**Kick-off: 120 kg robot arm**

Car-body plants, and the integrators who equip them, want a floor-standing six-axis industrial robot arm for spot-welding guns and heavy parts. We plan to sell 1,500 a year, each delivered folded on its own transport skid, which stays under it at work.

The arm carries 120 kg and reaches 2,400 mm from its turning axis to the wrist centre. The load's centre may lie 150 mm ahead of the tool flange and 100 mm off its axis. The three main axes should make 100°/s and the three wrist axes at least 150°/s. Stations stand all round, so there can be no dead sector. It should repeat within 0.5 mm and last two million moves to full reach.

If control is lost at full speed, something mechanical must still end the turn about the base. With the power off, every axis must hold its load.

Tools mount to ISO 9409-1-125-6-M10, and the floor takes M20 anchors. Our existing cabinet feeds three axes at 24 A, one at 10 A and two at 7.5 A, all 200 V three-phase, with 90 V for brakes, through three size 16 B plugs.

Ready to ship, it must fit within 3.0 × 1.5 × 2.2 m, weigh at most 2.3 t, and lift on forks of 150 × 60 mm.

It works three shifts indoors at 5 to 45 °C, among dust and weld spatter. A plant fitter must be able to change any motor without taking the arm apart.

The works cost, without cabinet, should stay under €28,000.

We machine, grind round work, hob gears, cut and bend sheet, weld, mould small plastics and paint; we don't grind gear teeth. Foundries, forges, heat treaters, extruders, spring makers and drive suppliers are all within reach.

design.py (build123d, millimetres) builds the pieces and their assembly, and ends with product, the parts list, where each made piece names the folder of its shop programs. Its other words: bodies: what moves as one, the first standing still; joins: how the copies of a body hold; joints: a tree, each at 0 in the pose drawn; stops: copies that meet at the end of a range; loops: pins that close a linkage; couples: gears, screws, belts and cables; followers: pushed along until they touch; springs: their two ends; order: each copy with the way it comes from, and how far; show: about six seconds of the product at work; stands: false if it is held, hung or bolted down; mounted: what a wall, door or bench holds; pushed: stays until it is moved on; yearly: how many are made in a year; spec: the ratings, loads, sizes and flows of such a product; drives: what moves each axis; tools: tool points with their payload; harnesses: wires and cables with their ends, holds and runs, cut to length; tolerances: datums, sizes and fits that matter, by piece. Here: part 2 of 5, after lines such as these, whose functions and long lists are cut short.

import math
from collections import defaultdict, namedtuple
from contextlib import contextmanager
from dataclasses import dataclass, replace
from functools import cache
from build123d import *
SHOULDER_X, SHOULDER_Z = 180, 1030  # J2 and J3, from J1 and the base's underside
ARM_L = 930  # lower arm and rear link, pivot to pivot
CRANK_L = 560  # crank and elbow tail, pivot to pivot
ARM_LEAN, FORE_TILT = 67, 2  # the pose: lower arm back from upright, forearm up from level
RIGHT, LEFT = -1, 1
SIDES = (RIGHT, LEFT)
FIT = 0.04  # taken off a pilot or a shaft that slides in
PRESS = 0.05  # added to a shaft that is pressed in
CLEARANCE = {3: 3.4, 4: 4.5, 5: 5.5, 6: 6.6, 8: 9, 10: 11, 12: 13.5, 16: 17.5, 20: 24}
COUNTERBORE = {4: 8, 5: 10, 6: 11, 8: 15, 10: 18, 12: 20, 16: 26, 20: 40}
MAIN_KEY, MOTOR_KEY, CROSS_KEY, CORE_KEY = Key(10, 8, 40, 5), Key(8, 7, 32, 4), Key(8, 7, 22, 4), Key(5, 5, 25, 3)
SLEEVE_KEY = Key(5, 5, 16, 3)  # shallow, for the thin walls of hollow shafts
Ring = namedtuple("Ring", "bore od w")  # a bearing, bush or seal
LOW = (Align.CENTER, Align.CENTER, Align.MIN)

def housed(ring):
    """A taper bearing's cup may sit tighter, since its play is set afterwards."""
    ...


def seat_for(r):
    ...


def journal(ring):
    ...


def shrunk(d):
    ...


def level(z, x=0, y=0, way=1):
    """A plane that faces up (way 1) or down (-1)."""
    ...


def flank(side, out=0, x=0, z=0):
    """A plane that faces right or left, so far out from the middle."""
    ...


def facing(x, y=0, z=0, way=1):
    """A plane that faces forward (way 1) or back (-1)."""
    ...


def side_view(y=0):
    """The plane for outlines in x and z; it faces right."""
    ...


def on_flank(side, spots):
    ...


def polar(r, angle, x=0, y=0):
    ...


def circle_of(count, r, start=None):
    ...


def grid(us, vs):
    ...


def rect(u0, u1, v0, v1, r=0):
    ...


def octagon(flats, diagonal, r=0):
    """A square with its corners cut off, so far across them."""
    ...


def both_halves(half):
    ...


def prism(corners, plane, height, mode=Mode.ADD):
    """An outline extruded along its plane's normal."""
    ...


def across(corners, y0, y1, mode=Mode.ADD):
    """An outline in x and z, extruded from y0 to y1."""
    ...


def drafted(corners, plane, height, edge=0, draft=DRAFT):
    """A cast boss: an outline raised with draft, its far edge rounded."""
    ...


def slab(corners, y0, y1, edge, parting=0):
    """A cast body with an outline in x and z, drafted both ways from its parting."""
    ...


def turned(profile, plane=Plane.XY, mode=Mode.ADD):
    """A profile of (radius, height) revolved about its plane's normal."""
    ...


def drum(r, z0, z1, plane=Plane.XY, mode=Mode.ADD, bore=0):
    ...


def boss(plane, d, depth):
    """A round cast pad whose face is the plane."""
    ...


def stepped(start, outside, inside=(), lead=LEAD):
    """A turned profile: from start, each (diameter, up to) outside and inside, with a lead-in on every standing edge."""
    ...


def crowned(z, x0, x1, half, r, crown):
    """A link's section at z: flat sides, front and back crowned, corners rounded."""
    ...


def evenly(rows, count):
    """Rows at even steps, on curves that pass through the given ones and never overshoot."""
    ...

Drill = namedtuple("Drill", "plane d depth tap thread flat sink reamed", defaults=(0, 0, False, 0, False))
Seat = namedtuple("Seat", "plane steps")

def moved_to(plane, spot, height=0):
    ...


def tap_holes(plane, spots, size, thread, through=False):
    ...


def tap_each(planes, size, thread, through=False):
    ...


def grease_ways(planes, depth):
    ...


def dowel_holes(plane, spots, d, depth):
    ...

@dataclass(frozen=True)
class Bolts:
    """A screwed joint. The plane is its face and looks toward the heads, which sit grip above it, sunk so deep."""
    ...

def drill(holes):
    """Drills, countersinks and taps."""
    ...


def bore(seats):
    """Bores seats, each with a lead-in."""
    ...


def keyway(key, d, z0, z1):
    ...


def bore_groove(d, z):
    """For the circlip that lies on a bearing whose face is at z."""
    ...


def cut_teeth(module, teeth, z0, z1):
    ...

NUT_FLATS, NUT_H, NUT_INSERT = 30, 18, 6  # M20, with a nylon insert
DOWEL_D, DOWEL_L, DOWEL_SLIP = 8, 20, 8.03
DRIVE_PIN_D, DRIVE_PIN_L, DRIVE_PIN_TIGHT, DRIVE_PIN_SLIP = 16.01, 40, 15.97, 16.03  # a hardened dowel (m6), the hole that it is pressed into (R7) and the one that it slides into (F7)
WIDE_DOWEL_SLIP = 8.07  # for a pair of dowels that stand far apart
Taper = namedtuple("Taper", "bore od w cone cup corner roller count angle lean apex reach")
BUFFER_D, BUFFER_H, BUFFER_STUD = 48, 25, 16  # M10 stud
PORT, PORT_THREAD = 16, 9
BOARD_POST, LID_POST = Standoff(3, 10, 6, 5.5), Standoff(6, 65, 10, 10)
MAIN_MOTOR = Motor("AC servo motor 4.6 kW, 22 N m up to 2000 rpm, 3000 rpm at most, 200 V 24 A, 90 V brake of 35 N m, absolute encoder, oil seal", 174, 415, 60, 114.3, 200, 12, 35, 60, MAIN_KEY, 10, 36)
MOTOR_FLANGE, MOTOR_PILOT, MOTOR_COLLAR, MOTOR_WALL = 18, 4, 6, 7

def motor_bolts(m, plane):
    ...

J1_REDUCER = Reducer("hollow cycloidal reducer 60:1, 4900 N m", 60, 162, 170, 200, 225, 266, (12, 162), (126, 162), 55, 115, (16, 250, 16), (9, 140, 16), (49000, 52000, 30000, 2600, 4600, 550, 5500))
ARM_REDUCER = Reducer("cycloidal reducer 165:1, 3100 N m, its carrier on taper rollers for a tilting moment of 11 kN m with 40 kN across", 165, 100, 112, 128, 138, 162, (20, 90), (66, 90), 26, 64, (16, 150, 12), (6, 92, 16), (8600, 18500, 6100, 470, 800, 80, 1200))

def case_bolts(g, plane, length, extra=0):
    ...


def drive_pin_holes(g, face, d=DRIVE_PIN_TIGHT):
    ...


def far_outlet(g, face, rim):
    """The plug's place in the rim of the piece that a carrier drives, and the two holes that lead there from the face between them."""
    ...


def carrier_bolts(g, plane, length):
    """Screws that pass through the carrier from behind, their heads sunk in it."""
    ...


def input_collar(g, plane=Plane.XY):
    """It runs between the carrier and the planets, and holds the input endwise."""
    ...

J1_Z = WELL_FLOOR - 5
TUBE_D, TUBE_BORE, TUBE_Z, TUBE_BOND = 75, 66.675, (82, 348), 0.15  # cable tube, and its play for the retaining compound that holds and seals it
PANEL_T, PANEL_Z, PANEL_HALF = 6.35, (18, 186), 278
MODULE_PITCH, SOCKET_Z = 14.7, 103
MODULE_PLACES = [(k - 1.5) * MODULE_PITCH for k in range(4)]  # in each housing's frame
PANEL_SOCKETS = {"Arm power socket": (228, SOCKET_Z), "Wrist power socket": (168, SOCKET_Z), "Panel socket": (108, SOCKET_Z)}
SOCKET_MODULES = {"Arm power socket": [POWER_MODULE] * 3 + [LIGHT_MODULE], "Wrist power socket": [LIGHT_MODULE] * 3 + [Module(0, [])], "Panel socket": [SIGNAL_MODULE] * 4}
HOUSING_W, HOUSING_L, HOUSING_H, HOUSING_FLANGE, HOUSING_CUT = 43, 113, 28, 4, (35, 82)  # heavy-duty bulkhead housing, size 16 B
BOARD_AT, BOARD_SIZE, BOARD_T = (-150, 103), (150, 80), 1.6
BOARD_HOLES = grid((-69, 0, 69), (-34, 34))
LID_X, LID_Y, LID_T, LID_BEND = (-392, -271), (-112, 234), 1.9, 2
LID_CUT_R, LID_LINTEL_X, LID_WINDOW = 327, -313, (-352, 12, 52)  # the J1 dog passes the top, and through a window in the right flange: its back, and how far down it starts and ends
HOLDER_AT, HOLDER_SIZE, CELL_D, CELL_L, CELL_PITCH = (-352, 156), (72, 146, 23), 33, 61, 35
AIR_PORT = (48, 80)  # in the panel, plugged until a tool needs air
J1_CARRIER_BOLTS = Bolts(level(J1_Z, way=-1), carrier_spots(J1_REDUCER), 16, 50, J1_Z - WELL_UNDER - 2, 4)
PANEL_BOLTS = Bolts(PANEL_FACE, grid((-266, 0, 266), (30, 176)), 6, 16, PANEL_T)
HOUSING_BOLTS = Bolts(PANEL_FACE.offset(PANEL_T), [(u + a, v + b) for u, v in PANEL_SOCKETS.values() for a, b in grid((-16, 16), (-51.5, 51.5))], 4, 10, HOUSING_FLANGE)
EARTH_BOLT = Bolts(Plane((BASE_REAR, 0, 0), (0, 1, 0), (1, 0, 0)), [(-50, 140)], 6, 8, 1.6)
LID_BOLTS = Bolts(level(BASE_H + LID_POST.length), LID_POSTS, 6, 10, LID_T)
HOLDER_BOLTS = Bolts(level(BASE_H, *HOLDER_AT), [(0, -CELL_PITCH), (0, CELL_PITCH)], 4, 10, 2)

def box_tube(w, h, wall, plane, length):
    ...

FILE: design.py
PANEL_HOLES = (PANEL_BOLTS.on(Plane.XY).clear() + HOUSING_BOLTS.on(level(PANEL_T)).tapped(PANEL_T) + tap_holes(level(PANEL_T, *BOARD_AT), BOARD_HOLES, 3, PANEL_T, True)
               + tap_holes(level(PANEL_T), [(-u, v) for u, v in EARTH_BOLT.spots], 6, PANEL_T, True) + tap_holes(level(PANEL_T), [AIR_PORT], PORT, PANEL_T, True))


def make_connector_panel():
    with BuildPart() as panel:
        prism(rect(-PANEL_HALF, PANEL_HALF, *PANEL_Z, 6), Plane.XY, PANEL_T)
        with BuildSketch():
            with Locations(*PANEL_SOCKETS.values()):
                RectangleRounded(*HOUSING_CUT, 3)
        extrude(amount=PANEL_T, mode=Mode.SUBTRACT)
        drill(PANEL_HOLES)
    return panel.part


def socket_pins(name):
    """Each pin's diameter and place."""
    return [(module.pin, (u, v + place)) for module, place in zip(SOCKET_MODULES[name], MODULE_PLACES) for u, v in module.spots]


def make_panel_socket(name):
    with BuildPart() as socket:
        prism(rect(-HOUSING_W / 2, HOUSING_W / 2, -HOUSING_L / 2, HOUSING_L / 2, 4), Plane.XY, HOUSING_FLANGE)
        prism(rect(-20, 20, -46, 46, 5), Plane.XY, HOUSING_H)
        prism(rect(-17, 17, -40, 40, 3), Plane.XY, -PANEL_T - 8)
        prism(rect(-17, 17, -42, 42, 3), level(HOUSING_H), -14, Mode.SUBTRACT)
        with Locations(*[(0, place, HOUSING_H - 14) for place in MODULE_PLACES]):
            Box(32, MODULE_PITCH - 1, 2, align=LOW)
        for pin, spot in socket_pins(name):
            drum(pin / 2, HOUSING_H - 14, HOUSING_H - 4, level(0, *spot))
        for way in (-1, 1):  # locking levers
            prism([(u, way * v) for u, v in ((19, 14), (25, 14), (25, 40), (22, 40), (22, 22), (19, 22))], level(12), 24)
            prism([(-u, way * v) for u, v in ((19, 14), (25, 14), (25, 40), (22, 40), (22, 22), (19, 22))], level(12), 24)
            drum(4, -24, 24, facing(0, way * 37, 36))
        drill(replace(HOUSING_BOLTS, plane=Plane.XY, spots=grid((-16, 16), (-51.5, 51.5))).clear())
    return socket.part


def make_encoder_board():
    with BuildPart() as board:
        with BuildSketch():
            Rectangle(*BOARD_SIZE)
            with Locations(*BOARD_HOLES):
                Circle(1.6, mode=Mode.SUBTRACT)
        extrude(amount=BOARD_T)
    return board.part


LID_DROP = LID_POST.length - 0.5


def make_battery_lid():
    """The top's underside is z = 0; a flange hangs at the back and at each side."""
    (x0, x1), (y0, y1), (back, head, sill), out = LID_X, LID_Y, LID_WINDOW, LID_BEND + LID_T
    flange = [(0, 0), (LID_BEND, 0, LID_BEND), (LID_BEND, -LID_DROP), (out, -LID_DROP), (out, LID_T, out), (0, LID_T)]
    with BuildPart() as lid:
        prism(rect(x0 + out, x1, y0 + out, y1 - out), Plane.XY, LID_T)
        prism(flange, Plane((x0 + out, y0 + 2 * out, 0), (-1, 0, 0), (0, 1, 0)), y1 - y0 - 4 * out)
        prism(flange, Plane((x0 + 2 * out, y1 - out, 0), (0, 1, 0), (1, 0, 0)), x1 - x0 - 2 * out)
        prism(flange, Plane((x1, y0 + out, 0), (0, -1, 0), (-1, 0, 0)), x1 - x0 - 2 * out)
        across([(LID_LINTEL_X, LID_T), (LID_LINTEL_X, -head), (back, -head), (back, -sill), (x1, -sill), (x1, LID_T)], y0, y0 + out, Mode.SUBTRACT)
        drum(LID_CUT_R, 0, LID_T, mode=Mode.SUBTRACT)
        drill(LID_BOLTS.on(Plane.XY).clear())
    return lid.part


CELL_PLANES = [facing(-CELL_L / 2, (k - 1.5) * CELL_PITCH, CELL_D / 2 + 2) for k in range(4)]


def make_battery_holder():
    with BuildPart() as holder:
        Box(*HOLDER_SIZE, align=LOW)
        with Locations((0, 0, 2)):
            Box(CELL_L + 6, HOLDER_SIZE[1] - 5, HOLDER_SIZE[2], align=LOW, mode=Mode.SUBTRACT)
        with Locations((-18, 0, 0), (18, 0, 0)):
            Box(8, *HOLDER_SIZE[1:], align=LOW)
        for plane in CELL_PLANES:  # cradles and contacts
            drum(CELL_D / 2 + 0.05, 4, CELL_L - 4, plane, Mode.SUBTRACT)
            drum(4, -3.5, 0, plane)
            drum(4, CELL_L, CELL_L + 3.5, plane)
        drill(HOLDER_BOLTS.on(Plane.XY).clear())
    return holder.part


@cache
def make_backup_cell():
    with BuildPart() as cell:
        turned(stepped(0, [(CELL_D, CELL_L - 1.5), (9, CELL_L)]))
    return cell.part


# ================================================================ spur gears
# From start, the outside and inside as (diameter, up to), with "tip" for the toothed length; key: the key and the bore that it is in.
Gear = namedtuple("Gear", "module teeth start outside inside key")
J1_PINION = Gear(2.5, 27, MOTOR_COLLAR, [(54, 68), ("tip", 96)], [(35, 61), (44, 96)], (MAIN_KEY, 35))
CENTRE_GEAR = Gear(2.5, 81, 0, [("tip", 24)], [(2 * J1_REDUCER.input, 4), (82, 24)], None)
PINION_BEARING = Ring(40 + FIT, 47, 12)  # in the gear plate: the two long pinions run in one each, by a spigot beyond their teeth
PINION_SEAT_D = PINION_BEARING.od - PRESS  # a drawn cup in aluminium (R6)
SPIGOT_D, SPIGOT_END = 40, 152
J4_PINION = Gear(2, 30, MOTOR_COLLAR, [(42, 118), ("tip", 138), (SPIGOT_D, SPIGOT_END)], [(24, 76), (32, SPIGOT_END)], (MOTOR_KEY, 24))
J5_PINION = Gear(2, 25, MOTOR_COLLAR, [(42, 95), ("tip", 111), (SPIGOT_D, SPIGOT_END)], [(24, 76), (32, SPIGOT_END)], (MOTOR_KEY, 24))
J6_PINION = Gear(2, 34, MOTOR_COLLAR, [(42, 76), ("tip", 90)], [(24, 51), (32, 90)], (MOTOR_KEY, 24))
J4_WHEEL = Gear(2, 81, 0, [("tip", 18)], [(shrunk(50), 18)], (SLEEVE_KEY, 50))
J5_WHEEL = Gear(2, 50, 0, [("tip", 14), (37, 18)], [(shrunk(30), 18)], (SLEEVE_KEY, 30))
J6_WHEEL = Gear(2, 76, 0, [(22, 3), (30, 13), ("tip", 27)], [(shrunk(15), 27)], (CORE_KEY, 15))
# Each side of the wrist has two side gears and an idler. J5's turn 57 times as fast as the joint, so they are drilled out, and the three count 14 kg m2 there.
SIDE_GEAR = Gear(2, 55, 0, [(44, 13), ("tip", 27)], [(shrunk(30), 27)], (CROSS_KEY, 30))
J5_SIDE_GEAR_HOLES = [Drill(level(SIDE_GEAR.outside[-1][1], *spot), 18, 15) for spot in circle_of(6, 36)]
IDLER_BEARING = Ring(17, 40, 12)
IDLER_GEAR = Gear(2, 55, 0, [("tip", 14), (50, 18)], [(35, 2), (housed(IDLER_BEARING), 18)], None)  # behind the elbow its hub ends 2 short of the J6 pinion
IDLER_CLIP = (IDLER_BEARING.od, IDLER_GEAR.inside[0][1] + IDLER_BEARING.w)
CENTRE_GEAR_BOLTS = Bolts(level(4), circle_of(8, 48), 6, 25, 13, 7)
IDLER_POST_D, WRIST_POST_H, REAR_POST_H = 23, 27, 36
IDLER_WASHER, PINION_WASHER, BIG_WASHER = Ring(8.4, 24, 2), Ring(8.4, 30, 3), Ring(10.5, 42, 4)


def centres(a, b):
    return a.module * (a.teeth + b.teeth) / 2


def gear_blank(g):
    return stepped(g.start, [(g.module * (g.teeth + 2) if d == "tip" else d, z) for d, z in g.outside], g.inside)


def spur_gear(g, holes=(), clip=None):
    with BuildPart() as gear:
        turned(gear_blank(g))
        if g.key:
            keyway(*g.key, g.start, g.inside[0][1])
        if clip:
            bore_groove(*clip)
        drill(holes)
        cut_teeth(g.module, g.teeth, g.start, g.outside[-1][1])
    return gear.part


def make_j1_pinion():
    return spur_gear(J1_PINION)


def make_centre_gear():
    return spur_gear(CENTRE_GEAR, CENTRE_GEAR_BOLTS.clear())


def make_j4_pinion():
    return spur_gear(J4_PINION)


def make_j5_pinion():
    return spur_gear(J5_PINION)


def make_j6_pinion():
    return spur_gear(J6_PINION)


def make_j4_wheel():
    return spur_gear(J4_WHEEL)


def make_j5_wheel():
    return spur_gear(J5_WHEEL)


def make_j6_wheel():
    return spur_gear(J6_WHEEL)


@cache
def make_j5_side_gear():
    return spur_gear(SIDE_GEAR, J5_SIDE_GEAR_HOLES)


@cache
def make_j6_side_gear():
    return spur_gear(SIDE_GEAR)


@cache
def make_idler_gear():
    return spur_gear(IDLER_GEAR, clip=IDLER_CLIP)


def idler_post(height):
    top = height + IDLER_BEARING.w - 0.3
    with BuildPart() as post:
        turned(stepped(0, [(IDLER_POST_D - FIT, height), (journal(IDLER_BEARING), top)], [(CLEARANCE[8], top)]))
    return post.part


def make_j5_idler_post():
    return idler_post(REAR_POST_H)


@cache
def make_j6_idler_post():
    """Both of the wrist's idlers stand on one of these."""
    return idler_post(WRIST_POST_H)


def idler_bolt(plane, height):
    return Bolts(plane, [(0, 0)], 8, 5 * round(height / 5) + 30, height + IDLER_BEARING.w + IDLER_WASHER.w)


# ================================================================ J1: table and motor plate
TABLE_R, TABLE_Z, TABLE_TOP = 325, 258, 280
TABLE_T = TABLE_TOP - TABLE_Z
TABLE_SPOTS = circle_of(24, 304)  # the dog takes the two in front; the others are for dogs that fence in the turn
# The dog hangs under the table. As a tube starts to fold it takes 105 kN: 260 MPa of shear in its two drive pins, and 41 kN of pull on a screw that is tightened to 70
DOG_HALF, DOG_FOOT, BLADE_HALF, DOG_DEPTH = 65, 28, 15, 51
DOG = [(v, u, *r) for u, v, *r in both_halves([(0, DOG_HALF), (-DOG_FOOT, DOG_HALF), (-DOG_FOOT, BLADE_HALF, 3), (-DOG_DEPTH, BLADE_HALF, 3)])]
DOG_T, DOG_PLANE = 31.75, facing(286, 0, TABLE_Z)
DOG_BOLTS = Bolts(side_view(), [(side * TABLE_SPOTS[0][1], TABLE_SPOTS[0][0] - DOG_PLANE.origin.X) for side in SIDES], 12, 35, DOG_FOOT - 13, 13)
DOG_PINS = [(DOG_PLANE.origin.X + DOG_T / 2, side * 15) for side in SIDES]
J1_TOP = J1_Z + J1_REDUCER.length
DOME_R, DOME_TOP, GEAR_ROOM_R, GEAR_ROOM_TOP, PILOT_H = 200, 352, 176, 322, 8  # the gear housing in the table
DOME_PLAY = 0.4  # the dome only guides the turret onto its dowels
CENTRE_GEAR_Z = 284
J1_MOTOR_WAY = 212
J1_MOTOR_AT = polar(centres(J1_PINION, CENTRE_GEAR), J1_MOTOR_WAY)
MOTOR_PLATE_T, MOTOR_PLATE = 25.4, octagon(180, 232, 8)
MOTOR_PLATE_FRONT, PINION_HOLE = 83, 80  # its front edge clears the liner's neck
TUBE_SEAL = Ring(TUBE_D - TUBE_BOND, 95, 10)
TURRET_FLANGE_R, TURRET_FLANGE_TOP = 282, 300
TURRET_BOLTS = Bolts(level(J1_TOP), circle_of(*J1_REDUCER.case_screws[:2]), 16, 60, TURRET_FLANGE_TOP - 3 - J1_TOP, 16)
MOTOR_PLATE_BOLTS = Bolts(level(DOME_TOP, *J1_MOTOR_AT), [polar(72, J1_MOTOR_WAY + a) for a in (-122, -62, 62, 122)], 10, 30, MOTOR_PLATE_T - 11, 11)
MOTOR_PLATE_DOWELS = circle_of(2, 74, J1_MOTOR_WAY + 90)
TURRET_DOWELS = circle_of(2, 268, 90)
TABLE_NIPPLE = level(DOME_TOP, -85, 70)
TABLE_SEATS = [Seat(level(TABLE_Z, way=-1), [(seat_for(J1_REDUCER.flange), J1_TOP - TABLE_Z)]), Seat(level(GEAR_ROOM_TOP, way=-1), [(TUBE_SEAL.od, TUBE_SEAL.w), (TUBE_D + 3, 32)]),
               Seat(level(DOME_TOP, *J1_MOTOR_AT), [(PINION_HOLE, 34)])]
TABLE_HOLES = (replace(TURRET_BOLTS, grip=TABLE_TOP - J1_TOP, sunk=0).clear() + MOTOR_PLATE_BOLTS.tapped() + tap_holes(level(TABLE_TOP), TABLE_SPOTS[1:-1], 10, TABLE_T, True)
               + tap_holes(level(TABLE_TOP), both_halves(TABLE_SPOTS[:1]), DOG_BOLTS.size, TABLE_T, True)
               + dowel_holes(MOTOR_PLATE_BOLTS.plane, MOTOR_PLATE_DOWELS, DOWEL_D, 11) + dowel_holes(level(TABLE_TOP), TURRET_DOWELS, DOWEL_D, 11)
               + dowel_holes(level(TABLE_Z, way=-1), DOG_PINS, DRIVE_PIN_TIGHT, TABLE_T + 2) + grease_ways([TABLE_NIPPLE], 34))


@cache
def table_skin():
    with BuildPart() as skin:
        turned([(0, GEAR_ROOM_TOP), (GEAR_ROOM_R - 2, GEAR_ROOM_TOP, 8), (GEAR_ROOM_R, TABLE_Z), (TABLE_R, TABLE_Z), (TABLE_R - 0.6, TABLE_TOP), (DOME_R - DOME_PLAY / 2, TABLE_TOP),
                (DOME_R - DOME_PLAY / 2, TABLE_TOP + PILOT_H), (DOME_R - 4, TABLE_TOP + PILOT_H + 4), (DOME_R - 6, DOME_TOP), (0, DOME_TOP)])
    return skin.part


def make_table():
    with BuildPart() as table:
        add(table_skin())
        bore(TABLE_SEATS)
        drill(TABLE_HOLES)
    return table.part


DOG_FACE = flank(LEFT)
DOG_HOLES = DOG_BOLTS.clear() + dowel_holes(DOG_FACE, [(y, -DOG_T / 2) for _, y in DOG_PINS], DRIVE_PIN_SLIP, DRIVE_PIN_L - TABLE_T + 1)


def make_stop_dog():
    with BuildPart() as dog:
        prism(DOG, Plane.XY, DOG_T)
        drill(DOG_HOLES)
    return dog.part


MOTOR_PLATE_SEAT = Seat(level(MOTOR_PLATE_T), [(MAIN_MOTOR.pilot, MOTOR_PILOT + 1), (PINION_HOLE, MOTOR_PLATE_T + 0.5)])
MOTOR_PLATE_HOLES = (MOTOR_PLATE_BOLTS.on(Plane.XY).clear() + motor_bolts(MAIN_MOTOR, level(MOTOR_PLATE_T)).tapped(MOTOR_PLATE_T)
                     + dowel_holes(level(MOTOR_PLATE_T), MOTOR_PLATE_DOWELS, DOWEL_SLIP, MOTOR_PLATE_T + 2))


def make_j1_motor_plate():
    with BuildPart() as plate:
        prism(MOTOR_PLATE, Plane.XY, MOTOR_PLATE_T)
        split(bisect_by=facing(MOTOR_PLATE_FRONT), keep=Keep.BOTTOM)
        bore([MOTOR_PLATE_SEAT])
        drill(MOTOR_PLATE_HOLES)
    return plate.part


J1_INPUT_TOP = CENTRE_GEAR_Z + 4 - J1_Z
J1_INPUT_HOLES = CENTRE_GEAR_BOLTS.on(level(J1_INPUT_TOP)).tapped()
J1_CASE_HOLES = TURRET_BOLTS.on(level(J1_REDUCER.length)).tapped()
J1_CARRIER_HOLES = J1_CARRIER_BOLTS.on(level(0, way=-1)).tapped()


def make_j1_reducer_input():
    with BuildPart() as sleeve:
        turned(stepped(20, [(2 * J1_REDUCER.input - FIT, J1_INPUT_TOP)], [(82, J1_INPUT_TOP)]))
        input_collar(J1_REDUCER)
        drill(J1_INPUT_HOLES)
    return sleeve.part


# ================================================================ turret
HUB_R, HUB_WALL, HUB_TOP, HUB_LOW = 231, 22, 558, 346
CHEEK_IN, CHEEK_OUT, CHEEK_R, TURRET_WALL = 142, 222, 195, 20
TURRET_BACK, LEDGE_Z, WEB_X = -60, 1022, 95
TURRET_SIDE = [(TURRET_BACK, 565, 20), (205, 502, 12), (207, 448, 20), (288, 448, 20), (332, 680, 300), (390, 888, 60), (SHOULDER_X + CHEEK_R, 985, 200),
               (SHOULDER_X + CHEEK_R, SHOULDER_Z + CHEEK_R, CHEEK_R - 1), (SHOULDER_X - CHEEK_R, SHOULDER_Z + CHEEK_R, CHEEK_R - 8), (SHOULDER_X - CHEEK_R, LEDGE_Z + 5, 8),
               (-138, LEDGE_Z + 5, 20), (TURRET_BACK, 912, 60)]
TURRET_NOSE = [(456, 212, 322, 196, 16, 38), (680, 212, 372, 196, 16, 46), (845, 212, 428, 196, 16, 56), (889, 212, 384, 196, 16, 14)]  # z, back, front, half width, corner, crown
MOTOR_NICHE = rect(-260, -20, -166, 24, 12)
TURRET_GAP = [(-200, 660), (-45, 660), (-45, 520), (WEB_X, 520), (WEB_X, 782, 10), (190, 848, 40), (300, 868, 60), (345, 890), (460, 890), (460, 1270), (-200, 1270)]
TURRET_BAY = [(-38, 574), (WEB_X, 574), (WEB_X, 800, 20), (-38, 880, 15)]
TURRET_BOX = [(WEB_X + 20, 542), (226, 520, 8), (228, 472, 8), (266, 472, 8), (306, 685), (346, 838, 10), (195, 824, 40), (WEB_X + 20, 768, 10)]
TURRET_RIB, RIB_Y = [(-186, 330), (-190, 505, 30), (-88, 680, 30), (-50, 700), (-50, 330)], (104, 158)
EYE_RISE, HORN_Y, BALANCER_Y = 250, 276, 320  # the balancer rod's pin: above the shoulder, the horn's face, the rod's plane
HORN = [(-92, 166, 8), (92, 166, 8), (42, 212, 30), (40, EYE_RISE + 41, 39), (-40, EYE_RISE + 41, 39), (-42, 212, 30)]
HORN_ROOT = {RIGHT: 206, LEFT: CHEEK_IN + 3}
HORN_PIN_D, HORN_PIN_DEPTH, HORN_WALL = 40, 45, 21
HORN_LOCKS = {s: level(SHOULDER_Z + EYE_RISE + (HORN_PIN_D + PRESS) / 2, SHOULDER_X, s * (HORN_Y - 24)) for s in SIDES}  # a set screw bears on each pin here
POCKET_PAD, POCKET_PAD_Y = [(173, 48, 8), (208, 48, 14), (204, 156, 22), (89, 156, 8)], (206, 268)
SIDE_PADS = [rect(130, 264, 682, 757, 14), rect(18, 52, 808, 886, 10), rect(-42, 36, 590, 722, 12)]
SIDE_PAD_SPOTS = [(35, 823), (35, 871), (20, 606), (-26, 663), (20, 706), (146, 698), (248, 698)]
SIDE_PAD_Y = CHEEK_OUT + 5
CABLE_PORT, CABLE_PORT_D = (62, 748), 40
REDUCER_Y, SHOULDER_PLATE_R, SHOULDER_PLATE_T, SHOULDER_MOTOR_Y = 110, 163, 24, 240
CASE_SEAT_Y, SHOULDER_PLATE_Y = (REDUCER_Y + z for z in ARM_REDUCER.flange_z)
O_RING_CORD, O_RING_SEAT = 3, (274, 2.35)  # a rebate in the plate's face, inside the ring of screws
BUFFER_PLANES = [Plane((408, 0, 868), z_dir=(1, 0, 1)), level(LEDGE_Z + 3, -66, -180), Plane((-165, 131, 554), z_dir=(-12, 0, 7))]
TURRET_CLIPS = [Plane((WEB_X, y, z), (0, -1, 0), (-1, 0, 0)) for y, z in ((-26, 660), (-14, 762))]
COIL_CLIP, COUPLER_CLIP = (Plane((x, -SIDE_PAD_Y, z), (0, 0, 1), (0, -1, 0)) for x, z in SIDE_PAD_SPOTS[2:4])


def shoulder(side, out=0):
    return flank(side, out, SHOULDER_X, SHOULDER_Z)


def about_shoulder(corners, way=1):
    return [(SHOULDER_X + way * c[0], SHOULDER_Z + c[1], *c[2:]) for c in corners]


def shoulder_bolts(side):
    return case_bolts(ARM_REDUCER, shoulder(side, CASE_SEAT_Y), 70, SHOULDER_PLATE_T)


POCKET_PLATE_T, POCKET_SPOTS = 25.4, [(-186, 76), (-176, 130), (176, 130), (186, 76)]


def pocket_bolts(side):
    return Bolts(shoulder(side, POCKET_PAD_Y[1]), on_flank(side, POCKET_SPOTS), 16, 50, POCKET_PLATE_T)


TURRET_FOOT_SEAT = Seat(level(TABLE_TOP, way=-1), [(2 * DOME_R, 20)])
CHEEK_SEATS = {s: [Seat(shoulder(s, CHEEK_OUT), [(2 * SHOULDER_PLATE_R, CHEEK_OUT - CASE_SEAT_Y), (seat_for(ARM_REDUCER.case), CHEEK_OUT - CHEEK_IN + 1)]),
                   Seat(flank(s, HORN_Y, SHOULDER_X, SHOULDER_Z + EYE_RISE), [(HORN_PIN_D, HORN_PIN_DEPTH + 2)])] for s in SIDES}
TURRET_HOLES = (replace(TURRET_BOLTS, plane=level(TABLE_TOP), grip=TURRET_BOLTS.grip + J1_TOP - TABLE_TOP).clear()
                + dowel_holes(level(TABLE_TOP, way=-1), TURRET_DOWELS, WIDE_DOWEL_SLIP, 12)
                + tap_each(BUFFER_PLANES, 10, BUFFER_STUD + 3) + tap_each(TURRET_CLIPS, 6, 12) + tap_each([lock.offset(HORN_WALL) for lock in HORN_LOCKS.values()], 8, HORN_WALL, True)
                + [h for s in SIDES for h in shoulder_bolts(s).tapped() + pocket_bolts(s).tapped() + tap_holes(flank(s, SIDE_PAD_Y), on_flank(s, SIDE_PAD_SPOTS), 6, 12)
                   + [Drill(flank(s, CHEEK_OUT, *CABLE_PORT), CABLE_PORT_D, TURRET_WALL + 2, flat=True)]])


@cache
def turret_skin():
    with BuildPart() as skin:
        turned([(0, TABLE_TOP), (TURRET_FLANGE_R, TABLE_TOP), (TURRET_FLANGE_R, TURRET_FLANGE_TOP - 3, 4), (HUB_R + 2, TURRET_FLANGE_TOP + 2, 10), (HUB_R, HUB_TOP, 8), (0, HUB_TOP + 25)])
        across([(-300, HUB_LOW), (TURRET_BACK + 4, HUB_LOW, 25), (TURRET_BACK + 4, 700), (-300, 700)], -300, 300, Mode.SUBTRACT)
        add(slab(TURRET_SIDE, -CHEEK_OUT, CHEEK_OUT, 10))
        loft([crowned(*row) for row in TURRET_NOSE], ruled=True)
        across(TURRET_RIB, *RIB_Y)
        across([(-170, 372, 10), (-172, 498, 20), (-84, 648, 10), (-84, 372, 10)], RIB_Y[0], RIB_Y[0] + 14, Mode.SUBTRACT)
        for plane in BUFFER_PLANES:
            boss(plane, BUFFER_D + 3, 10)
        for side in SIDES:
            add(drafted(about_shoulder(HORN), side_view(side * HORN_ROOT[side]), side * (HORN_ROOT[side] - HORN_Y), 4, 1.1))
            for way in (-1, 1):
                add(drafted(about_shoulder(POCKET_PAD, way), side_view(side * POCKET_PAD_Y[0]), side * (POCKET_PAD_Y[0] - POCKET_PAD_Y[1]), 3))
            add([drafted(pad, side_view(side * (CHEEK_OUT - 1)), side * (CHEEK_OUT - 1 - SIDE_PAD_Y), 2, 20) for pad in SIDE_PADS])
    return skin.part


@cache
def turret_room():
    inside = CHEEK_OUT - TURRET_WALL
    with BuildPart() as room:
        turned([(0, TABLE_TOP + 16), (HUB_R - HUB_WALL, TABLE_TOP + 16, 4), (HUB_R - HUB_WALL - 3, HUB_TOP - 8, 10), (0, HUB_TOP - 8)])
        across(rect(-260, -50, DOME_TOP + 6, 700), *RIB_Y, Mode.SUBTRACT)
        across(TURRET_GAP, -CHEEK_IN, CHEEK_IN)
        prism(MOTOR_NICHE, level(HUB_TOP - 30), 374)
        across(TURRET_BAY, -inside, inside)
        across(TURRET_BOX, -inside, inside)
        loft([crowned(*row) for row in ((478, 232, 304, 176, 10, 24), (680, 200, 351, 176, 10, 42), (818, 200, 397, 176, 10, 52))], ruled=True)
    return room.part


def make_turret():
    with BuildPart() as turret:
        add(turret_skin())
        add(turret_room(), mode=Mode.SUBTRACT)
        bore([TURRET_FOOT_SEAT, *CHEEK_SEATS[RIGHT], *CHEEK_SEATS[LEFT]])
        drill(TURRET_HOLES)
    return turret.part


RATING_PLATE, RATING_PLATE_T = rect(136, 258, 688, 751, 8), 1.9

RATING_BOLTS = Bolts(flank(LEFT, SIDE_PAD_Y), on_flank(LEFT, SIDE_PAD_SPOTS[-2:]), 6, 10, RATING_PLATE_T)


def make_rating_plate():
    with BuildPart() as plate:
        prism(RATING_PLATE, Plane.XY, RATING_PLATE_T)
        drill(replace(RATING_BOLTS, plane=Plane.XY, spots=SIDE_PAD_SPOTS[-2:]).clear())
    return plate.part


@cache
def make_grommet():
    r = CABLE_PORT_D / 2
    with BuildPart() as grommet:
        turned([(r - 3, 4, 2), (r + 5, 4, 2), (r + 5, 0), (r, 0), (r, -TURRET_WALL), (r + 2, -TURRET_WALL), (r, -TURRET_WALL - 4), (r - 3, -TURRET_WALL - 4, 2)])
    return grommet.part


SHOULDER_PLATE_H = SHOULDER_MOTOR_Y - SHOULDER_PLATE_Y
SHOULDER_PLATE_OUTSIDE = [(2 * SHOULDER_PLATE_R - 2 * FIT, SHOULDER_PLATE_T), (256, SHOULDER_PLATE_H)]
PLATE_NIPPLE = level(SHOULDER_PLATE_H, -105)  # its grease passes through the reducer, to a plug in the lower arm's foot or the crank's hub
SHOULDER_PLATE_INSIDE = [O_RING_SEAT, (2 * ARM_REDUCER.carrier + 10, 13), (MAIN_MOTOR.pilot, SHOULDER_PLATE_H)]
SHOULDER_PLATE_HOLES = (replace(shoulder_bolts(RIGHT), plane=Plane.XY, grip=SHOULDER_PLATE_T).clear() + motor_bolts(MAIN_MOTOR, level(SHOULDER_PLATE_H)).tapped(27)
                        + grease_ways([PLATE_NIPPLE], 30))


@cache
def make_shoulder_plate():
    with BuildPart() as plate:
        turned(stepped(0, SHOULDER_PLATE_OUTSIDE, SHOULDER_PLATE_INSIDE, 1))
        drill(SHOULDER_PLATE_HOLES)
    return plate.part


@cache
def make_shoulder_o_ring():
    with BuildPart() as ring:
        Torus((O_RING_SEAT[0] - O_RING_CORD) / 2, O_RING_CORD / 2)
    return ring.part


ARM_CARRIER_BOLTS = carrier_bolts(ARM_REDUCER, Plane.XY, 110)


@cache
def make_arm_reducer_input():
    top = SHOULDER_MOTOR_Y - REDUCER_Y - MOTOR_COLLAR
    with BuildPart() as sun:
        turned(stepped(30, [(2 * ARM_REDUCER.input, top)]))
        input_collar(ARM_REDUCER)
        drum(MAIN_MOTOR.shaft / 2, top - MAIN_MOTOR.reach + MOTOR_COLLAR - 1, top, mode=Mode.SUBTRACT)
        keyway(MAIN_KEY, MAIN_MOTOR.shaft, top - MAIN_MOTOR.reach + MOTOR_COLLAR, top)
    return sun.part


# ================================================================ fork pockets
POCKET_W, POCKET_H, POCKET_WALL, POCKET_L = 203.2, 101.6, 6.35, 660
POCKET_AT = (0, 525, 168)  # its middle, from the shoulder: forward, out, up; the balancers swing past its inner wall
POCKET_PLATE = [(-206, 54, 6), (-128, 54, 6), (-100, 104, 20), (100, 104, 20), (128, 54, 6), (206, 54, 6), (206, 160, 6), (-206, 160, 6)]
POCKET_ARM_X, POCKET_ARM_T = 140, 25.4


@cache
def make_fork_pocket():
    with BuildPart() as pocket:
        box_tube(POCKET_W, POCKET_H, POCKET_WALL, facing(-POCKET_L / 2), POCKET_L)
    return pocket.part


POCKET_PLATE_HOLES = pocket_bolts(RIGHT).on(Plane.XY).clear()


@cache
def make_pocket_plate():
    with BuildPart() as plate:
        prism(POCKET_PLATE, Plane.XY, POCKET_PLATE_T)
        drill(POCKET_PLATE_HOLES)
    return plate.part


@cache
def make_pocket_arm():
    root, inner, under = POCKET_PAD_Y[1] + POCKET_PLATE_T, POCKET_AT[1] - POCKET_W / 2, POCKET_AT[2] - POCKET_H / 2
    with BuildPart() as arm:
        prism([(root, 62), (inner, 78, 40), (POCKET_AT[1] + 40, under - 14, 5), (POCKET_AT[1] + 40, under), (inner, under), (inner, 152), (root, 152)], Plane.XY, POCKET_ARM_T)
    return arm.part


# ================================================================ lower arm
# From the shoulder: z along the arm, x toward its front. Rows: z, back, front, half width, corner, crown.
ARM_ROWS = [(0, -166, 166, 126, 14, 5), (130, -148, 152, 126, 20, 5), (260, -110, 124, 128, 28, 6), (340, -91, 109, 148, 32, 7), (440, -80, 100, 178, 34, 8),
            (600, -75, 96, 194, 34, 8), (780, -72, 93, 208, 26, 8), (ARM_L, -94, 94, 213, 12, 6)]
ARM_WALL, ARM_HUB_D, ARM_HUB_Y = 14, 250, 128
FOOT_Y, WEB_Y, NOTCH_R = -15, -80, 147  # the foot's inner face, its web's, and the notch that the crank's hub turns in
CLEVIS_IN, CLEVIS_OUT = 130, 215
CLEVIS_FLOOR = Plane((0, 0, 755), (0, 1, 0), (0.742, 0, 0.67))  # the clevis is cut deeper at the back, where the tail folds in
ARM_STOP, ARM_STOP_BLEND = [(100, 142, 20), (208, 212, 18), (196, 262, 30), (84, 388, 20), (84, 250, 20)], 30  # meets the front buffer
ARM_BLOCK, ARM_BLOCK_Y = [(-32, 203, 16), (98, 242, 16), (56, 368, 16), (-73, 338, 16)], 200  # meets the rear buffer
HATCH_X, HATCH, HATCH_WINDOW, HATCH_T = -88, rect(-76, 76, 385, 635, 22), rect(-54, 54, 408, 612, 24), 1.9
HATCH_FACE = Plane((HATCH_X, 0, 0), (0, -1, 0), (-1, 0, 0))
HATCH_BOLTS = Bolts(HATCH_FACE, grid((-65, 65), (410, 510, 610)), 6, 12, HATCH_T)
ARM_BUFFER = moved_to(HATCH_FACE, (117, 640))  # it stops the parallelogram both ways: folded, the right counterweight meets it, and stretched, the tail
ARM_PAD, ARM_PAD_Y, ARM_PAD_SPOTS = rect(14, 60, 380, 402, 8), 172, [(27, 391), (47, 391)]
ARM_CLIP_X = 68
ARM_CLIPS = [Plane((ARM_CLIP_X, y, z), (0, -1, 0), (-1, 0, 0)) for y, z in ((-14, 432), (-22, 585))]
ELBOW_BEARING, ELBOW_SEAL = Taper(50, 90, 21.75, 20, 17, 1.5, 9.4, 20, 15.996, 14.12, -127.99, 143.474), Ring(70, 90, 10)
ELBOW_SHIM = Ring(50.1, 62, 1)  # it rides in on its pin; its thickness sets the pair's preload, and is picked from the widths measured over cones and clevis
ELBOW_CAP, ELBOW_CAP_Y = Ring(74, 80, 8), 73  # it closes each bearing's grease room toward the cable way
ELBOW_CUP_Y, ELBOW_DISC_R, ELBOW_DISC_T = 90, 78, 14
ELBOW_PIN_BOLTS = {s: Bolts(flank(s, CLEVIS_OUT, 0, ARM_L), circle_of(6, 47), 8, 20, ELBOW_DISC_T - 8.5, 8.5) for s in SIDES}
ARM_FOOT_SEAT = Seat(flank(RIGHT, ARM_HUB_Y), [(seat_for(ARM_REDUCER.carrier), ARM_HUB_Y - REDUCER_Y)])
CLEVIS_SEATS = {s: Seat(flank(s, CLEVIS_OUT, 0, ARM_L), [(ELBOW_SEAL.bore, CLEVIS_OUT - CLEVIS_IN + 1)]) for s in SIDES}
ARM_FACE = flank(RIGHT, REDUCER_Y)
ARM_OUTLET, ARM_OUTLET_HOLES = far_outlet(ARM_REDUCER, ARM_FACE, 162.5)
ARM_HOLES = (ARM_CARRIER_BOLTS.on(ARM_FACE).tapped(REDUCER_Y + WEB_Y) + drive_pin_holes(ARM_REDUCER, ARM_FACE) + ARM_OUTLET_HOLES
             + HATCH_BOLTS.tapped() + ELBOW_PIN_BOLTS[RIGHT].tapped() + ELBOW_PIN_BOLTS[LEFT].tapped()
             + tap_each(ARM_CLIPS, 6, 12) + tap_each([ARM_BUFFER], 10, BUFFER_STUD + 3) + tap_holes(flank(RIGHT, ARM_PAD_Y), ARM_PAD_SPOTS, 6, 10))


def arm_body(wall=0):
    """The waisted loft, closed by a barrel at each pivot."""
    sections = [crowned(z, x0 + wall, x1 - wall, half - wall, max(r - wall, 6), crown) for z, x0, x1, half, r, crown in evenly(ARM_ROWS, 22)]
    loft(sections)
    for section, z, way in ((sections[0], 0, 1), (sections[-1], ARM_L, -1)):
        revolve(section.split(Plane.YZ, Keep.TOP), Axis((0, 0, z), (0, way, 0)), 180)


def arm_notch(grow=0):
    r = NOTCH_R + grow
    return [(230, 15 + grow), (r, 15 + grow), (r, r, 130), (-22 + grow, r, 20), (-100 + grow, 365 + grow), (-230, 365 + grow), (-230, -210), (230, -210)]


def clevis_gap(grow=0, mode=Mode.ADD):
    half = CLEVIS_IN + grow
    prism([(-half, -grow, 28 + grow), (half, -grow, 28 + grow), (half, 260), (-half, 260)], CLEVIS_FLOOR.offset(-150), 410, mode)


@cache
def arm_skin():
    with BuildPart() as skin:
        arm_body()
        body, stop = skin.part, [drafted(ARM_STOP, side_view(), way * 52, 8, 7) for way in (-1, 1)]
        add(stop)
        fillet(new_edges(body, *stop, combined=skin.part), ARM_STOP_BLEND)
        add(drafted(ARM_BLOCK, side_view(-96), ARM_BLOCK_Y - 96, 8))
        prism(HATCH, HATCH_FACE, -24)
        boss(ARM_BUFFER, BUFFER_D + 3, 24)
        add(drafted(ARM_PAD, side_view(14 - ARM_PAD_Y), 14, 1.5, 5))
        boss(ARM_FOOT_SEAT.plane, ARM_HUB_D, 6)
        for side in SIDES:
            turned([(0, -8), (ELBOW_DISC_R + 3, -8), (ELBOW_DISC_R + 1, 0), (0, 0)], CLEVIS_SEATS[side].plane)
    return skin.part


@cache
def arm_room():
    with BuildPart() as room:
        arm_body(ARM_WALL)
        across([(-18, 228, 10), (72, 254, 10), (44, 344, 10), (-48, 322, 10)], -90, ARM_WALL + 2 - ARM_BLOCK_Y)
        across([(104, 180, 8), (184, 220, 8), (178, 254, 16), (84, 352, 4), (84, 250)], -32, 32)  # inside the front stop
        across(arm_notch(ARM_WALL), FOOT_Y - ARM_WALL, 230, Mode.SUBTRACT)
        drum(160, -WEB_Y, 130, flank(RIGHT), Mode.SUBTRACT)
        clevis_gap(ARM_WALL, Mode.SUBTRACT)
        drum(60, -230, 230, flank(RIGHT, 0, 0, ARM_L), Mode.SUBTRACT)
        prism(HATCH, HATCH_FACE, -34, Mode.SUBTRACT)
        for clip in ARM_CLIPS:
            drum(16, -40, 0, clip, Mode.SUBTRACT)
        across(arm_notch(), FOOT_Y, 175)
        clevis_gap()
        drum(126, -FOOT_Y - 1, -WEB_Y - 1, flank(RIGHT))
        prism([(-110, FOOT_Y), (-44, FOOT_Y), (-44, -40, 10), (92, -40, 20), (92, 52, 20), (-110, 52)], level(100), 185)  # cable way above the shoulder
        prism(rect(-50, 72, -58, 58, 20), level(660), 190)  # cable way below the elbow
        prism(HATCH_WINDOW, HATCH_FACE.offset(20), -60)
    return room.part


def make_lower_arm():
    with BuildPart() as arm:
        add(arm_skin())
        add(arm_room(), mode=Mode.SUBTRACT)
        bore([ARM_FOOT_SEAT, *CLEVIS_SEATS.values()])
        drill(ARM_HOLES)
    return arm.part


def make_arm_hatch():
    with BuildPart() as hatch:
        prism(HATCH, Plane.XY, HATCH_T)
        drill(HATCH_BOLTS.on(Plane.XY).clear())
    return hatch.part


EYE_BEARING, TRUNNION_D = Ring(25, 52, 18), 33
TRUNNION_Y = (BALANCER_Y - EYE_BEARING.w / 2, BALANCER_Y + EYE_BEARING.w / 2 - 0.3)
TRUNNION_WASHER = Ring(10.5, 36, 4)


def trunnion_bolt(plane):
    return Bolts(plane, [(0, 0)], 10, 20, TRUNNION_WASHER.w + 0.3)


ELBOW_PIN_HOLES = ELBOW_PIN_BOLTS[RIGHT].on(Plane.XY).clear() + trunnion_bolt(level(TRUNNION_Y[1] - CLEVIS_OUT)).tapped()


@cache
def make_elbow_pin():
    """Its flange lies on the clevis at z = 0; the journal reaches in, the balancer's trunnion out."""
    steps = [(journal(ELBOW_BEARING), ELBOW_CUP_Y + ELBOW_BEARING.w + ELBOW_SHIM.w), (ELBOW_SEAL.bore - FIT, CLEVIS_OUT), (2 * ELBOW_DISC_R, CLEVIS_OUT + ELBOW_DISC_T), (46, TRUNNION_Y[0] - 14),
             (TRUNNION_D, TRUNNION_Y[0]), (journal(EYE_BEARING), TRUNNION_Y[1])]
    with BuildPart() as pin:
        turned(stepped(ELBOW_CUP_Y - CLEVIS_OUT, [(d, y - CLEVIS_OUT) for d, y in steps], lead=1))
        drill(ELBOW_PIN_HOLES)
    return pin.part


HORN_PIN_HOLES = trunnion_bolt(level(TRUNNION_Y[1] - HORN_Y)).tapped()


@cache
def make_horn_pin():
    with BuildPart() as pin:
        turned(stepped(-HORN_PIN_DEPTH, [(HORN_PIN_D + PRESS, 0), (54, TRUNNION_Y[0] - 14 - HORN_Y), (TRUNNION_D, TRUNNION_Y[0] - HORN_Y), (journal(EYE_BEARING), TRUNNION_Y[1] - HORN_Y)], lead=1))
        drill(HORN_PIN_HOLES)
    return pin.part


# ================================================================ link and its pivots
LINK_BEARING, LINK_SEAL = Taper(40, 68, 19, 19, 14.5, 1, 6.6, 22, 13.856, 12.358, -114.304, 126.157), Ring(50, 68, 8)
LINK_EYE_R, LINK_HALF, LINK_RIB, LINK_SHANK = 52, 36, 7, (62, 46)
LINK_FLUTE, LINK_FLUTE_DEPTH = rect(-22, 22, 70, ARM_L - 70, 18), 5  # along each side of the shank, between two beads
LINK_WAIST = LINK_BEARING.od - 9  # the bore between the cups
EAR_IN, EAR_OUT = 42, 88  # the forks of crank and tail
LINK_CAP_R, LINK_CAP_T = 46, 12
LINK_PIN_END = LINK_RIB + LINK_BEARING.w + 12  # how far the pin reaches past the middle, into its sleeve


def link_pivot(side, out=0):
    """On the crank and on the elbow housing alike."""
    return flank(side, out, -CRANK_L, 0)


LINK_CAP_BOLTS = Bolts(link_pivot(LEFT, EAR_OUT - LINK_CAP_T), circle_of(4, 36), 6, 16, LINK_CAP_T - 7, 6.5)
LINK_SLEEVE_BOLT = Bolts(link_pivot(RIGHT, LINK_PIN_END), [(0, 0)], 16, 55, 30, 17)
LINK_PIN_SEAT = Seat(link_pivot(LEFT, EAR_OUT), [(2 * LINK_CAP_R + 1, LINK_CAP_T), (LINK_SEAL.bore, EAR_OUT - EAR_IN + 1)])
LINK_SLEEVE_SEAT = Seat(link_pivot(RIGHT, EAR_OUT), [(LINK_SEAL.bore, EAR_OUT - EAR_IN + 1)])
LINK_SEATS = {s: [Seat(flank(s, LINK_HALF, 0, z), [(housed(LINK_BEARING), LINK_HALF - LINK_RIB), (LINK_WAIST, LINK_HALF + 1)]) for z in (0, ARM_L)] for s in SIDES}
LINK_PIN_HOLES = LINK_CAP_BOLTS.on(level(EAR_OUT - LINK_CAP_T)).clear() + LINK_SLEEVE_BOLT.on(level(-LINK_PIN_END, way=-1)).tapped()
LINK_NIPPLES = [facing(LINK_EYE_R + 2), facing(-LINK_EYE_R - 2, 0, ARM_L, -1)]  # they feed between the cups; spent grease leaves under the seals' lips, which face out
LINK_HOLES = grease_ways(LINK_NIPPLES, 26)


@cache
def link_skin():
    deep, wide = LINK_SHANK
    with BuildPart() as skin:
        add(slab(rect(-deep / 2, deep / 2, 10, ARM_L - 10, 10), -wide / 2, wide / 2, 7))
        add([drafted(LINK_FLUTE, side_view(side * wide / 2), side * LINK_FLUTE_DEPTH, 3, 25) for side in SIDES], mode=Mode.SUBTRACT)
        for z in (0, ARM_L):
            turned([(0, -LINK_HALF), (LINK_EYE_R - 1, -LINK_HALF, 4), (LINK_EYE_R, 0), (LINK_EYE_R - 1, LINK_HALF, 4), (0, LINK_HALF)], flank(RIGHT, 0, 0, z))
        for plane in LINK_NIPPLES:
            boss(plane, 14, 5)
    return skin.part


def make_link():
    with BuildPart() as link:
        add(link_skin())
        bore(LINK_SEATS[RIGHT] + LINK_SEATS[LEFT])
        drill(LINK_HOLES)
    return link.part


@cache
def make_link_pin():
    with BuildPart() as pin:
        turned(stepped(-LINK_PIN_END, [(journal(LINK_BEARING), LINK_RIB + LINK_BEARING.w), (LINK_SEAL.bore - FIT, EAR_OUT - LINK_CAP_T), (2 * LINK_CAP_R, EAR_OUT - 0.5)], lead=1))
        drill(LINK_PIN_HOLES)
    return pin.part


@cache
def make_link_spacer():
    """It stands between the cones, its collar centring it for the pin, and is faced to the length that a gauge finds for the pair's preload before the seals go in."""
    with BuildPart() as spacer:
        turned(stepped(-LINK_RIB, [(LINK_BEARING.bore + 9, -1.25), (LINK_WAIST - 0.6, 1.25), (LINK_BEARING.bore + 9, LINK_RIB)], [(LINK_BEARING.bore + 0.2, LINK_RIB)]))
    return spacer.part


@cache
def make_link_sleeve():
    """Its screw clamps both cones and their spacer against the pin's shoulder."""
    seat = LINK_PIN_END + LINK_SLEEVE_BOLT.grip
    end = seat + LINK_SLEEVE_BOLT.sunk
    with BuildPart() as sleeve:
        turned(stepped(LINK_RIB + LINK_BEARING.w, [(LINK_SEAL.bore - FIT, end)], [(LINK_BEARING.bore + 0.1, LINK_PIN_END + 2), (CLEARANCE[16], seat), (COUNTERBORE[16], end)]))
    return sleeve.part


# ================================================================ crank and counterweights
# From the shoulder: x forward along the crank, z up.
CRANK_Y, CRANK_PARTING, CRANK_HUB_R, CRANK_HUB_OUT = (32, 84), 60, 140, 126
CRANK_BEAM = [(-60, 22, 12), (-300, 24, 100), (-400, 44, 100), (-560, 44, 12), (-575, -187, 12), (-396, -183, 200), (-20, -134, 12)]
WEIGHT = [(-800, 190, 26), (-660, 152, 300), (-524, 90, 22), (-530, -48, 20), (-522, -86, 22), (-585, -205, 22), (-812, 22, 26)]
CRANK_SLOT = [(-860, 240), (-860, 98), (-588, -150, 15), (-545, -100, 20), (-440, -100), (-440, 240)]
WEIGHT_Y, WEIGHT_PAD_Y, WEIGHT_NOSE_Y = 192, 216, 170  # the pad's nose overhangs, and passes beside the J1 motor
WEIGHT_PAD = [(-736, 72, 12), (-482, -76, 16), (-572, -214, 16), (-734, -50, 12)]
WEIGHT_DIMPLE = [(-664, 6, 3), (-664, -38, 3), (-606, -38, 3)]
WEIGHT_BEVEL = (-790, 120, 58, 10)  # the outer face falls away above a line: a point of it, the way square to it, and the slope
WEIGHT_STRIKER, STRIKER_Y = [(-579, -231, 6), (-522, -199, 6), (-540, -110, 6), (-606, -170, 6)], 162  # on the left weight: it meets the J3 buffer
CRANK_STEP = [(-150, -118, 8), (-500, -160, 8), (-500, -215, 8), (-150, -190, 8)]
WEIGHT_HOLLOW = [(-762, 140, 12), (-672, 114, 100), (-562, 66, 12), (-568, -60, 20), (-562, -95, 10), (-592, -146, 10), (-772, 36, 12)]  # cored from behind
WEIGHT_SPOTS = [(-692, 4), (-692, -50), (-587, -159)]
WEIGHT_BOLTS = {s: Bolts(flank(s, EAR_OUT), on_flank(s, WEIGHT_SPOTS), 16, 140, 112, WEIGHT_PAD_Y + 5 - EAR_OUT - 112) for s in SIDES}
CRANK_HUB_SEAT = Seat(flank(LEFT, CRANK_HUB_OUT), [(seat_for(ARM_REDUCER.carrier), CRANK_HUB_OUT - REDUCER_Y)])
CRANK_FACE = flank(LEFT, REDUCER_Y)
CRANK_OUTLET, CRANK_OUTLET_HOLES = far_outlet(ARM_REDUCER, CRANK_FACE, CRANK_HUB_R - 1)
CRANK_HOLES = (ARM_CARRIER_BOLTS.on(CRANK_FACE).tapped(REDUCER_Y + WEB_Y) + drive_pin_holes(ARM_REDUCER, CRANK_FACE) + CRANK_OUTLET_HOLES
               + LINK_CAP_BOLTS.tapped() + WEIGHT_BOLTS[RIGHT].tapped() + WEIGHT_BOLTS[LEFT].tapped())


@cache
def crank_skin():
    with BuildPart() as skin:
        turned([(0, CRANK_Y[0] - 2), (CRANK_HUB_R - 1, CRANK_Y[0] - 2, 5), (CRANK_HUB_R, CRANK_PARTING), (CRANK_HUB_R - 2, CRANK_HUB_OUT, 5), (0, CRANK_HUB_OUT)], flank(LEFT))
        add(slab(CRANK_BEAM, *CRANK_Y, 8, CRANK_PARTING))
        add(drafted(CRANK_STEP, side_view(CRANK_Y[0] - 1), -10, 2, 20), mode=Mode.SUBTRACT)
        add(slab(WEIGHT, -EAR_OUT, EAR_OUT, 0, CRANK_PARTING))
    return skin.part


@cache
def crank_room():
    with BuildPart() as room:
        across(CRANK_SLOT, -EAR_IN, EAR_IN)
        turned([(0, 0), (114, 0), (110, -WEB_Y, 6), (0, -WEB_Y)], flank(LEFT))
    return room.part


def make_crank():
    with BuildPart() as crank:
        add(crank_skin())
        add(crank_room(), mode=Mode.SUBTRACT)
        bore([CRANK_HUB_SEAT, LINK_PIN_SEAT, LINK_SLEEVE_SEAT])
        drill(CRANK_HOLES)
    return crank.part


def weight_bevel(side):
    x, z, way, slope = WEIGHT_BEVEL
    u, v = polar(math.tan(math.radians(slope)), way)
    return Plane((x, side * WEIGHT_Y, z), z_dir=(u, side, v))


@cache
def weight_skin(side):
    with BuildPart() as skin:
        add(drafted(WEIGHT, side_view(side * EAR_OUT), side * (EAR_OUT - WEIGHT_Y)))
        split(bisect_by=weight_bevel(side), keep=Keep.BOTTOM)
        for faces_at_edge, r in ((2, 150), (1, 14)):  # the crease, then the rim
            edges = [edge for face in skin.faces() if side * face.normal_at().Y > 0.9 for edge in face.edges()]
            fillet([edge for edge in skin.edges() if edges.count(edge) == faces_at_edge], r)
        add(drafted(WEIGHT_PAD, side_view(side * WEIGHT_NOSE_Y), side * (WEIGHT_NOSE_Y - WEIGHT_PAD_Y), 5))
        add(drafted(WEIGHT_DIMPLE, side_view(side * WEIGHT_PAD_Y), side * 4, draft=20), mode=Mode.SUBTRACT)
        if side == LEFT:
            add(drafted(WEIGHT_STRIKER, side_view(EAR_OUT), EAR_OUT - STRIKER_Y, 3))
        for x, z in WEIGHT_SPOTS:
            turned([(0, -8), (21, -8), (18, 4, 2), (0, 4)], flank(side, WEIGHT_PAD_Y, x, z))
    return skin.part


@cache
def weight_room(side):
    with BuildPart() as room:
        across(WEIGHT_HOLLOW, side * (EAR_OUT - 30), side * (WEIGHT_Y - 24))
        split(bisect_by=weight_bevel(side).offset(-24), keep=Keep.BOTTOM)
        for x, z in WEIGHT_SPOTS:
            drum(20, EAR_OUT, WEIGHT_Y, flank(side, 0, x, z), Mode.SUBTRACT)
    return room.part


def counterweight(side):
    with BuildPart() as weight:
        add(weight_skin(side))
        add(weight_room(side), mode=Mode.SUBTRACT)
        drill(WEIGHT_BOLTS[side].clear())
    return weight.part


def make_right_counterweight():
    return counterweight(RIGHT)


def make_left_counterweight():
    return counterweight(LEFT)


# ================================================================ balancers
# From the upper pin
CAN_D, CAN_BORE, CAN_Z, HEAD_T = 190.5, 177.8, (88, 610), 8
CAN_THREAD, CAN_PITCH, CAN_THREAD_L = 180, 2, 20
END_WALL_T, GUIDE_BUSH = 16, Ring(28, 32, 30)
SPRING_STEP, SPRING_PILOT_H, PISTON_BORE = 10, 20, 20.5  # the inner spring stands on the step that centres the outer
EYE_T, EYE_R, EYE_NECK = 31.75, 42, 67
ROD_D, ROD_L, ROD_THREAD_L = 28, 455, 26  # the rod's length between its shoulders
PISTON_T, PISTON_WEB, NUT_POCKET_D = 16, 12, 46  # the nut lies in the piston, which leaves the can's whole length to the springs
Spring = namedtuple("Spring", "wire outer coils free seat")
# A spring works coils them hot from ground bar, opposite ways, and shot-peens and presets them. Together they have 31.6 N/mm and pull with 2.3 to 9.2 kN.
# From upright to full lean the bars go from 160 to 560 and from 85 to 505 MPa. Peened bars so thick bear ranges of about 490 and 550 two million times (EN 13906-1); a reach to 60 degrees gives 280 and 295.
OUTER_SPRING, INNER_SPRING = Spring(17, 173, 11, 545, 0), Spring(13, 133, 13.5, 480, SPRING_STEP)
OUTER_PILOT_D, INNER_PILOT_D = (spring.outer - 2 * spring.wire - 1 for spring in (OUTER_SPRING, INNER_SPRING))
HEAD_LOCK_Z, HEAD_LOCK_L = 12.5, 16  # a set screw crosses the thread between tube and head


def pin_distance(lean):
    return math.dist(polar(ARM_L, 90 + lean), (0, EYE_RISE))


BALANCER_L = pin_distance(ARM_LEAN)
PISTON_Z = BALANCER_L - EYE_NECK - ROD_L - SPRING_PILOT_H  # the face that the springs bear on
SPRING_FITTED = CAN_Z[1] - END_WALL_T - PISTON_Z
EYE_SEAT = Seat(level(EYE_T), [(housed(EYE_BEARING), (EYE_T + EYE_BEARING.w) / 2), (EYE_BEARING.od - 6, EYE_T + 0.5)])
EYE_CLIP = (EYE_BEARING.od, (EYE_T + EYE_BEARING.w) / 2)
ROD_LOCK = level(EYE_T / 2 + 10, EYE_NECK - 15)  # a set screw keeps the springs from winding the rod out of its eye
ROD_EYE_HOLES = tap_holes(facing(EYE_NECK, 0, EYE_T / 2), [(0, 0)], 20, ROD_THREAD_L + 4) + tap_each([ROD_LOCK.offset(EYE_T / 2 - 10)], 6, 6, True)
ROD_TOP_L = PISTON_WEB + NUT_H + NUT_INSERT + 3


def head_lock(z=0):
    return facing(CAN_D / 2, 0, z + HEAD_LOCK_Z)


TUBE_LOCK_HOLES, HEAD_LOCK_HOLES = tap_each([head_lock()], 8, 7, True), tap_each([head_lock(HEAD_T)], 8, HEAD_LOCK_L + 2)
HEAD_VENT, HEAD_EDGE = Drill(level(0, *polar(76, 12), way=-1), 8, HEAD_T + CAN_THREAD_L + 1), 3  # the piston breathes through it


def fitted_length(spring):
    return SPRING_FITTED - 2 * spring.seat


@cache
def make_balancer_tube():
    length = CAN_Z[1] - CAN_Z[0] - HEAD_T
    with BuildPart() as tube:
        turned(stepped(0, [(CAN_D, length)], [(CAN_THREAD, CAN_THREAD_L + 4), (CAN_BORE, length)]))
        drill(TUBE_LOCK_HOLES)
    return tube.part


@cache
def make_balancer_head():
    with BuildPart() as head:
        turned(stepped(0, [(CAN_D - 0.5, HEAD_T), (CAN_THREAD, HEAD_T + CAN_THREAD_L)], lead=1))
        drum(CAN_D / 2, HEAD_T, HEAD_T + 5, mode=Mode.SUBTRACT, bore=CAN_THREAD - 3)
        turned([(CAN_D / 2 - HEAD_EDGE, 0), (CAN_D / 2, 0), (CAN_D / 2, HEAD_EDGE)], mode=Mode.SUBTRACT)
        drill([*HEAD_LOCK_HOLES, HEAD_VENT])
    return head.part


@cache
def make_balancer_end_wall():
    """The springs bear on z = 0."""
    with BuildPart() as wall:
        turned(stepped(-SPRING_PILOT_H, [(INNER_PILOT_D, -SPRING_STEP), (OUTER_PILOT_D, 0), (CAN_BORE - 0.2, END_WALL_T)], [(GUIDE_BUSH.od, END_WALL_T)], 1))
    return wall.part


@cache
def make_piston():
    with BuildPart() as piston:
        turned(stepped(-PISTON_T, [(CAN_BORE - 0.6, 0), (OUTER_PILOT_D, SPRING_STEP), (INNER_PILOT_D, SPRING_PILOT_H)],
                       [(NUT_POCKET_D, SPRING_PILOT_H - PISTON_WEB), (PISTON_BORE, SPRING_PILOT_H)], 1))
    return piston.part


@cache
def make_balancer_rod():
    with BuildPart() as rod:
        turned(stepped(-ROD_TOP_L, [(20, 0), (ROD_D - FIT, ROD_L), (20, ROD_L + ROD_THREAD_L)], lead=1))
        for z in (-5, ROD_L):
            drum(11, z, z + 5, mode=Mode.SUBTRACT, bore=16.4)
    return rod.part


@cache
def make_balancer_lug():
    with BuildPart() as lug:
        prism([(-EYE_R, -38, 8), (CAN_Z[0], -38), (CAN_Z[0], 38), (-EYE_R, 38, 8)], Plane.XY, EYE_T)
        bore([EYE_SEAT])
        bore_groove(*EYE_CLIP)
    return lug.part
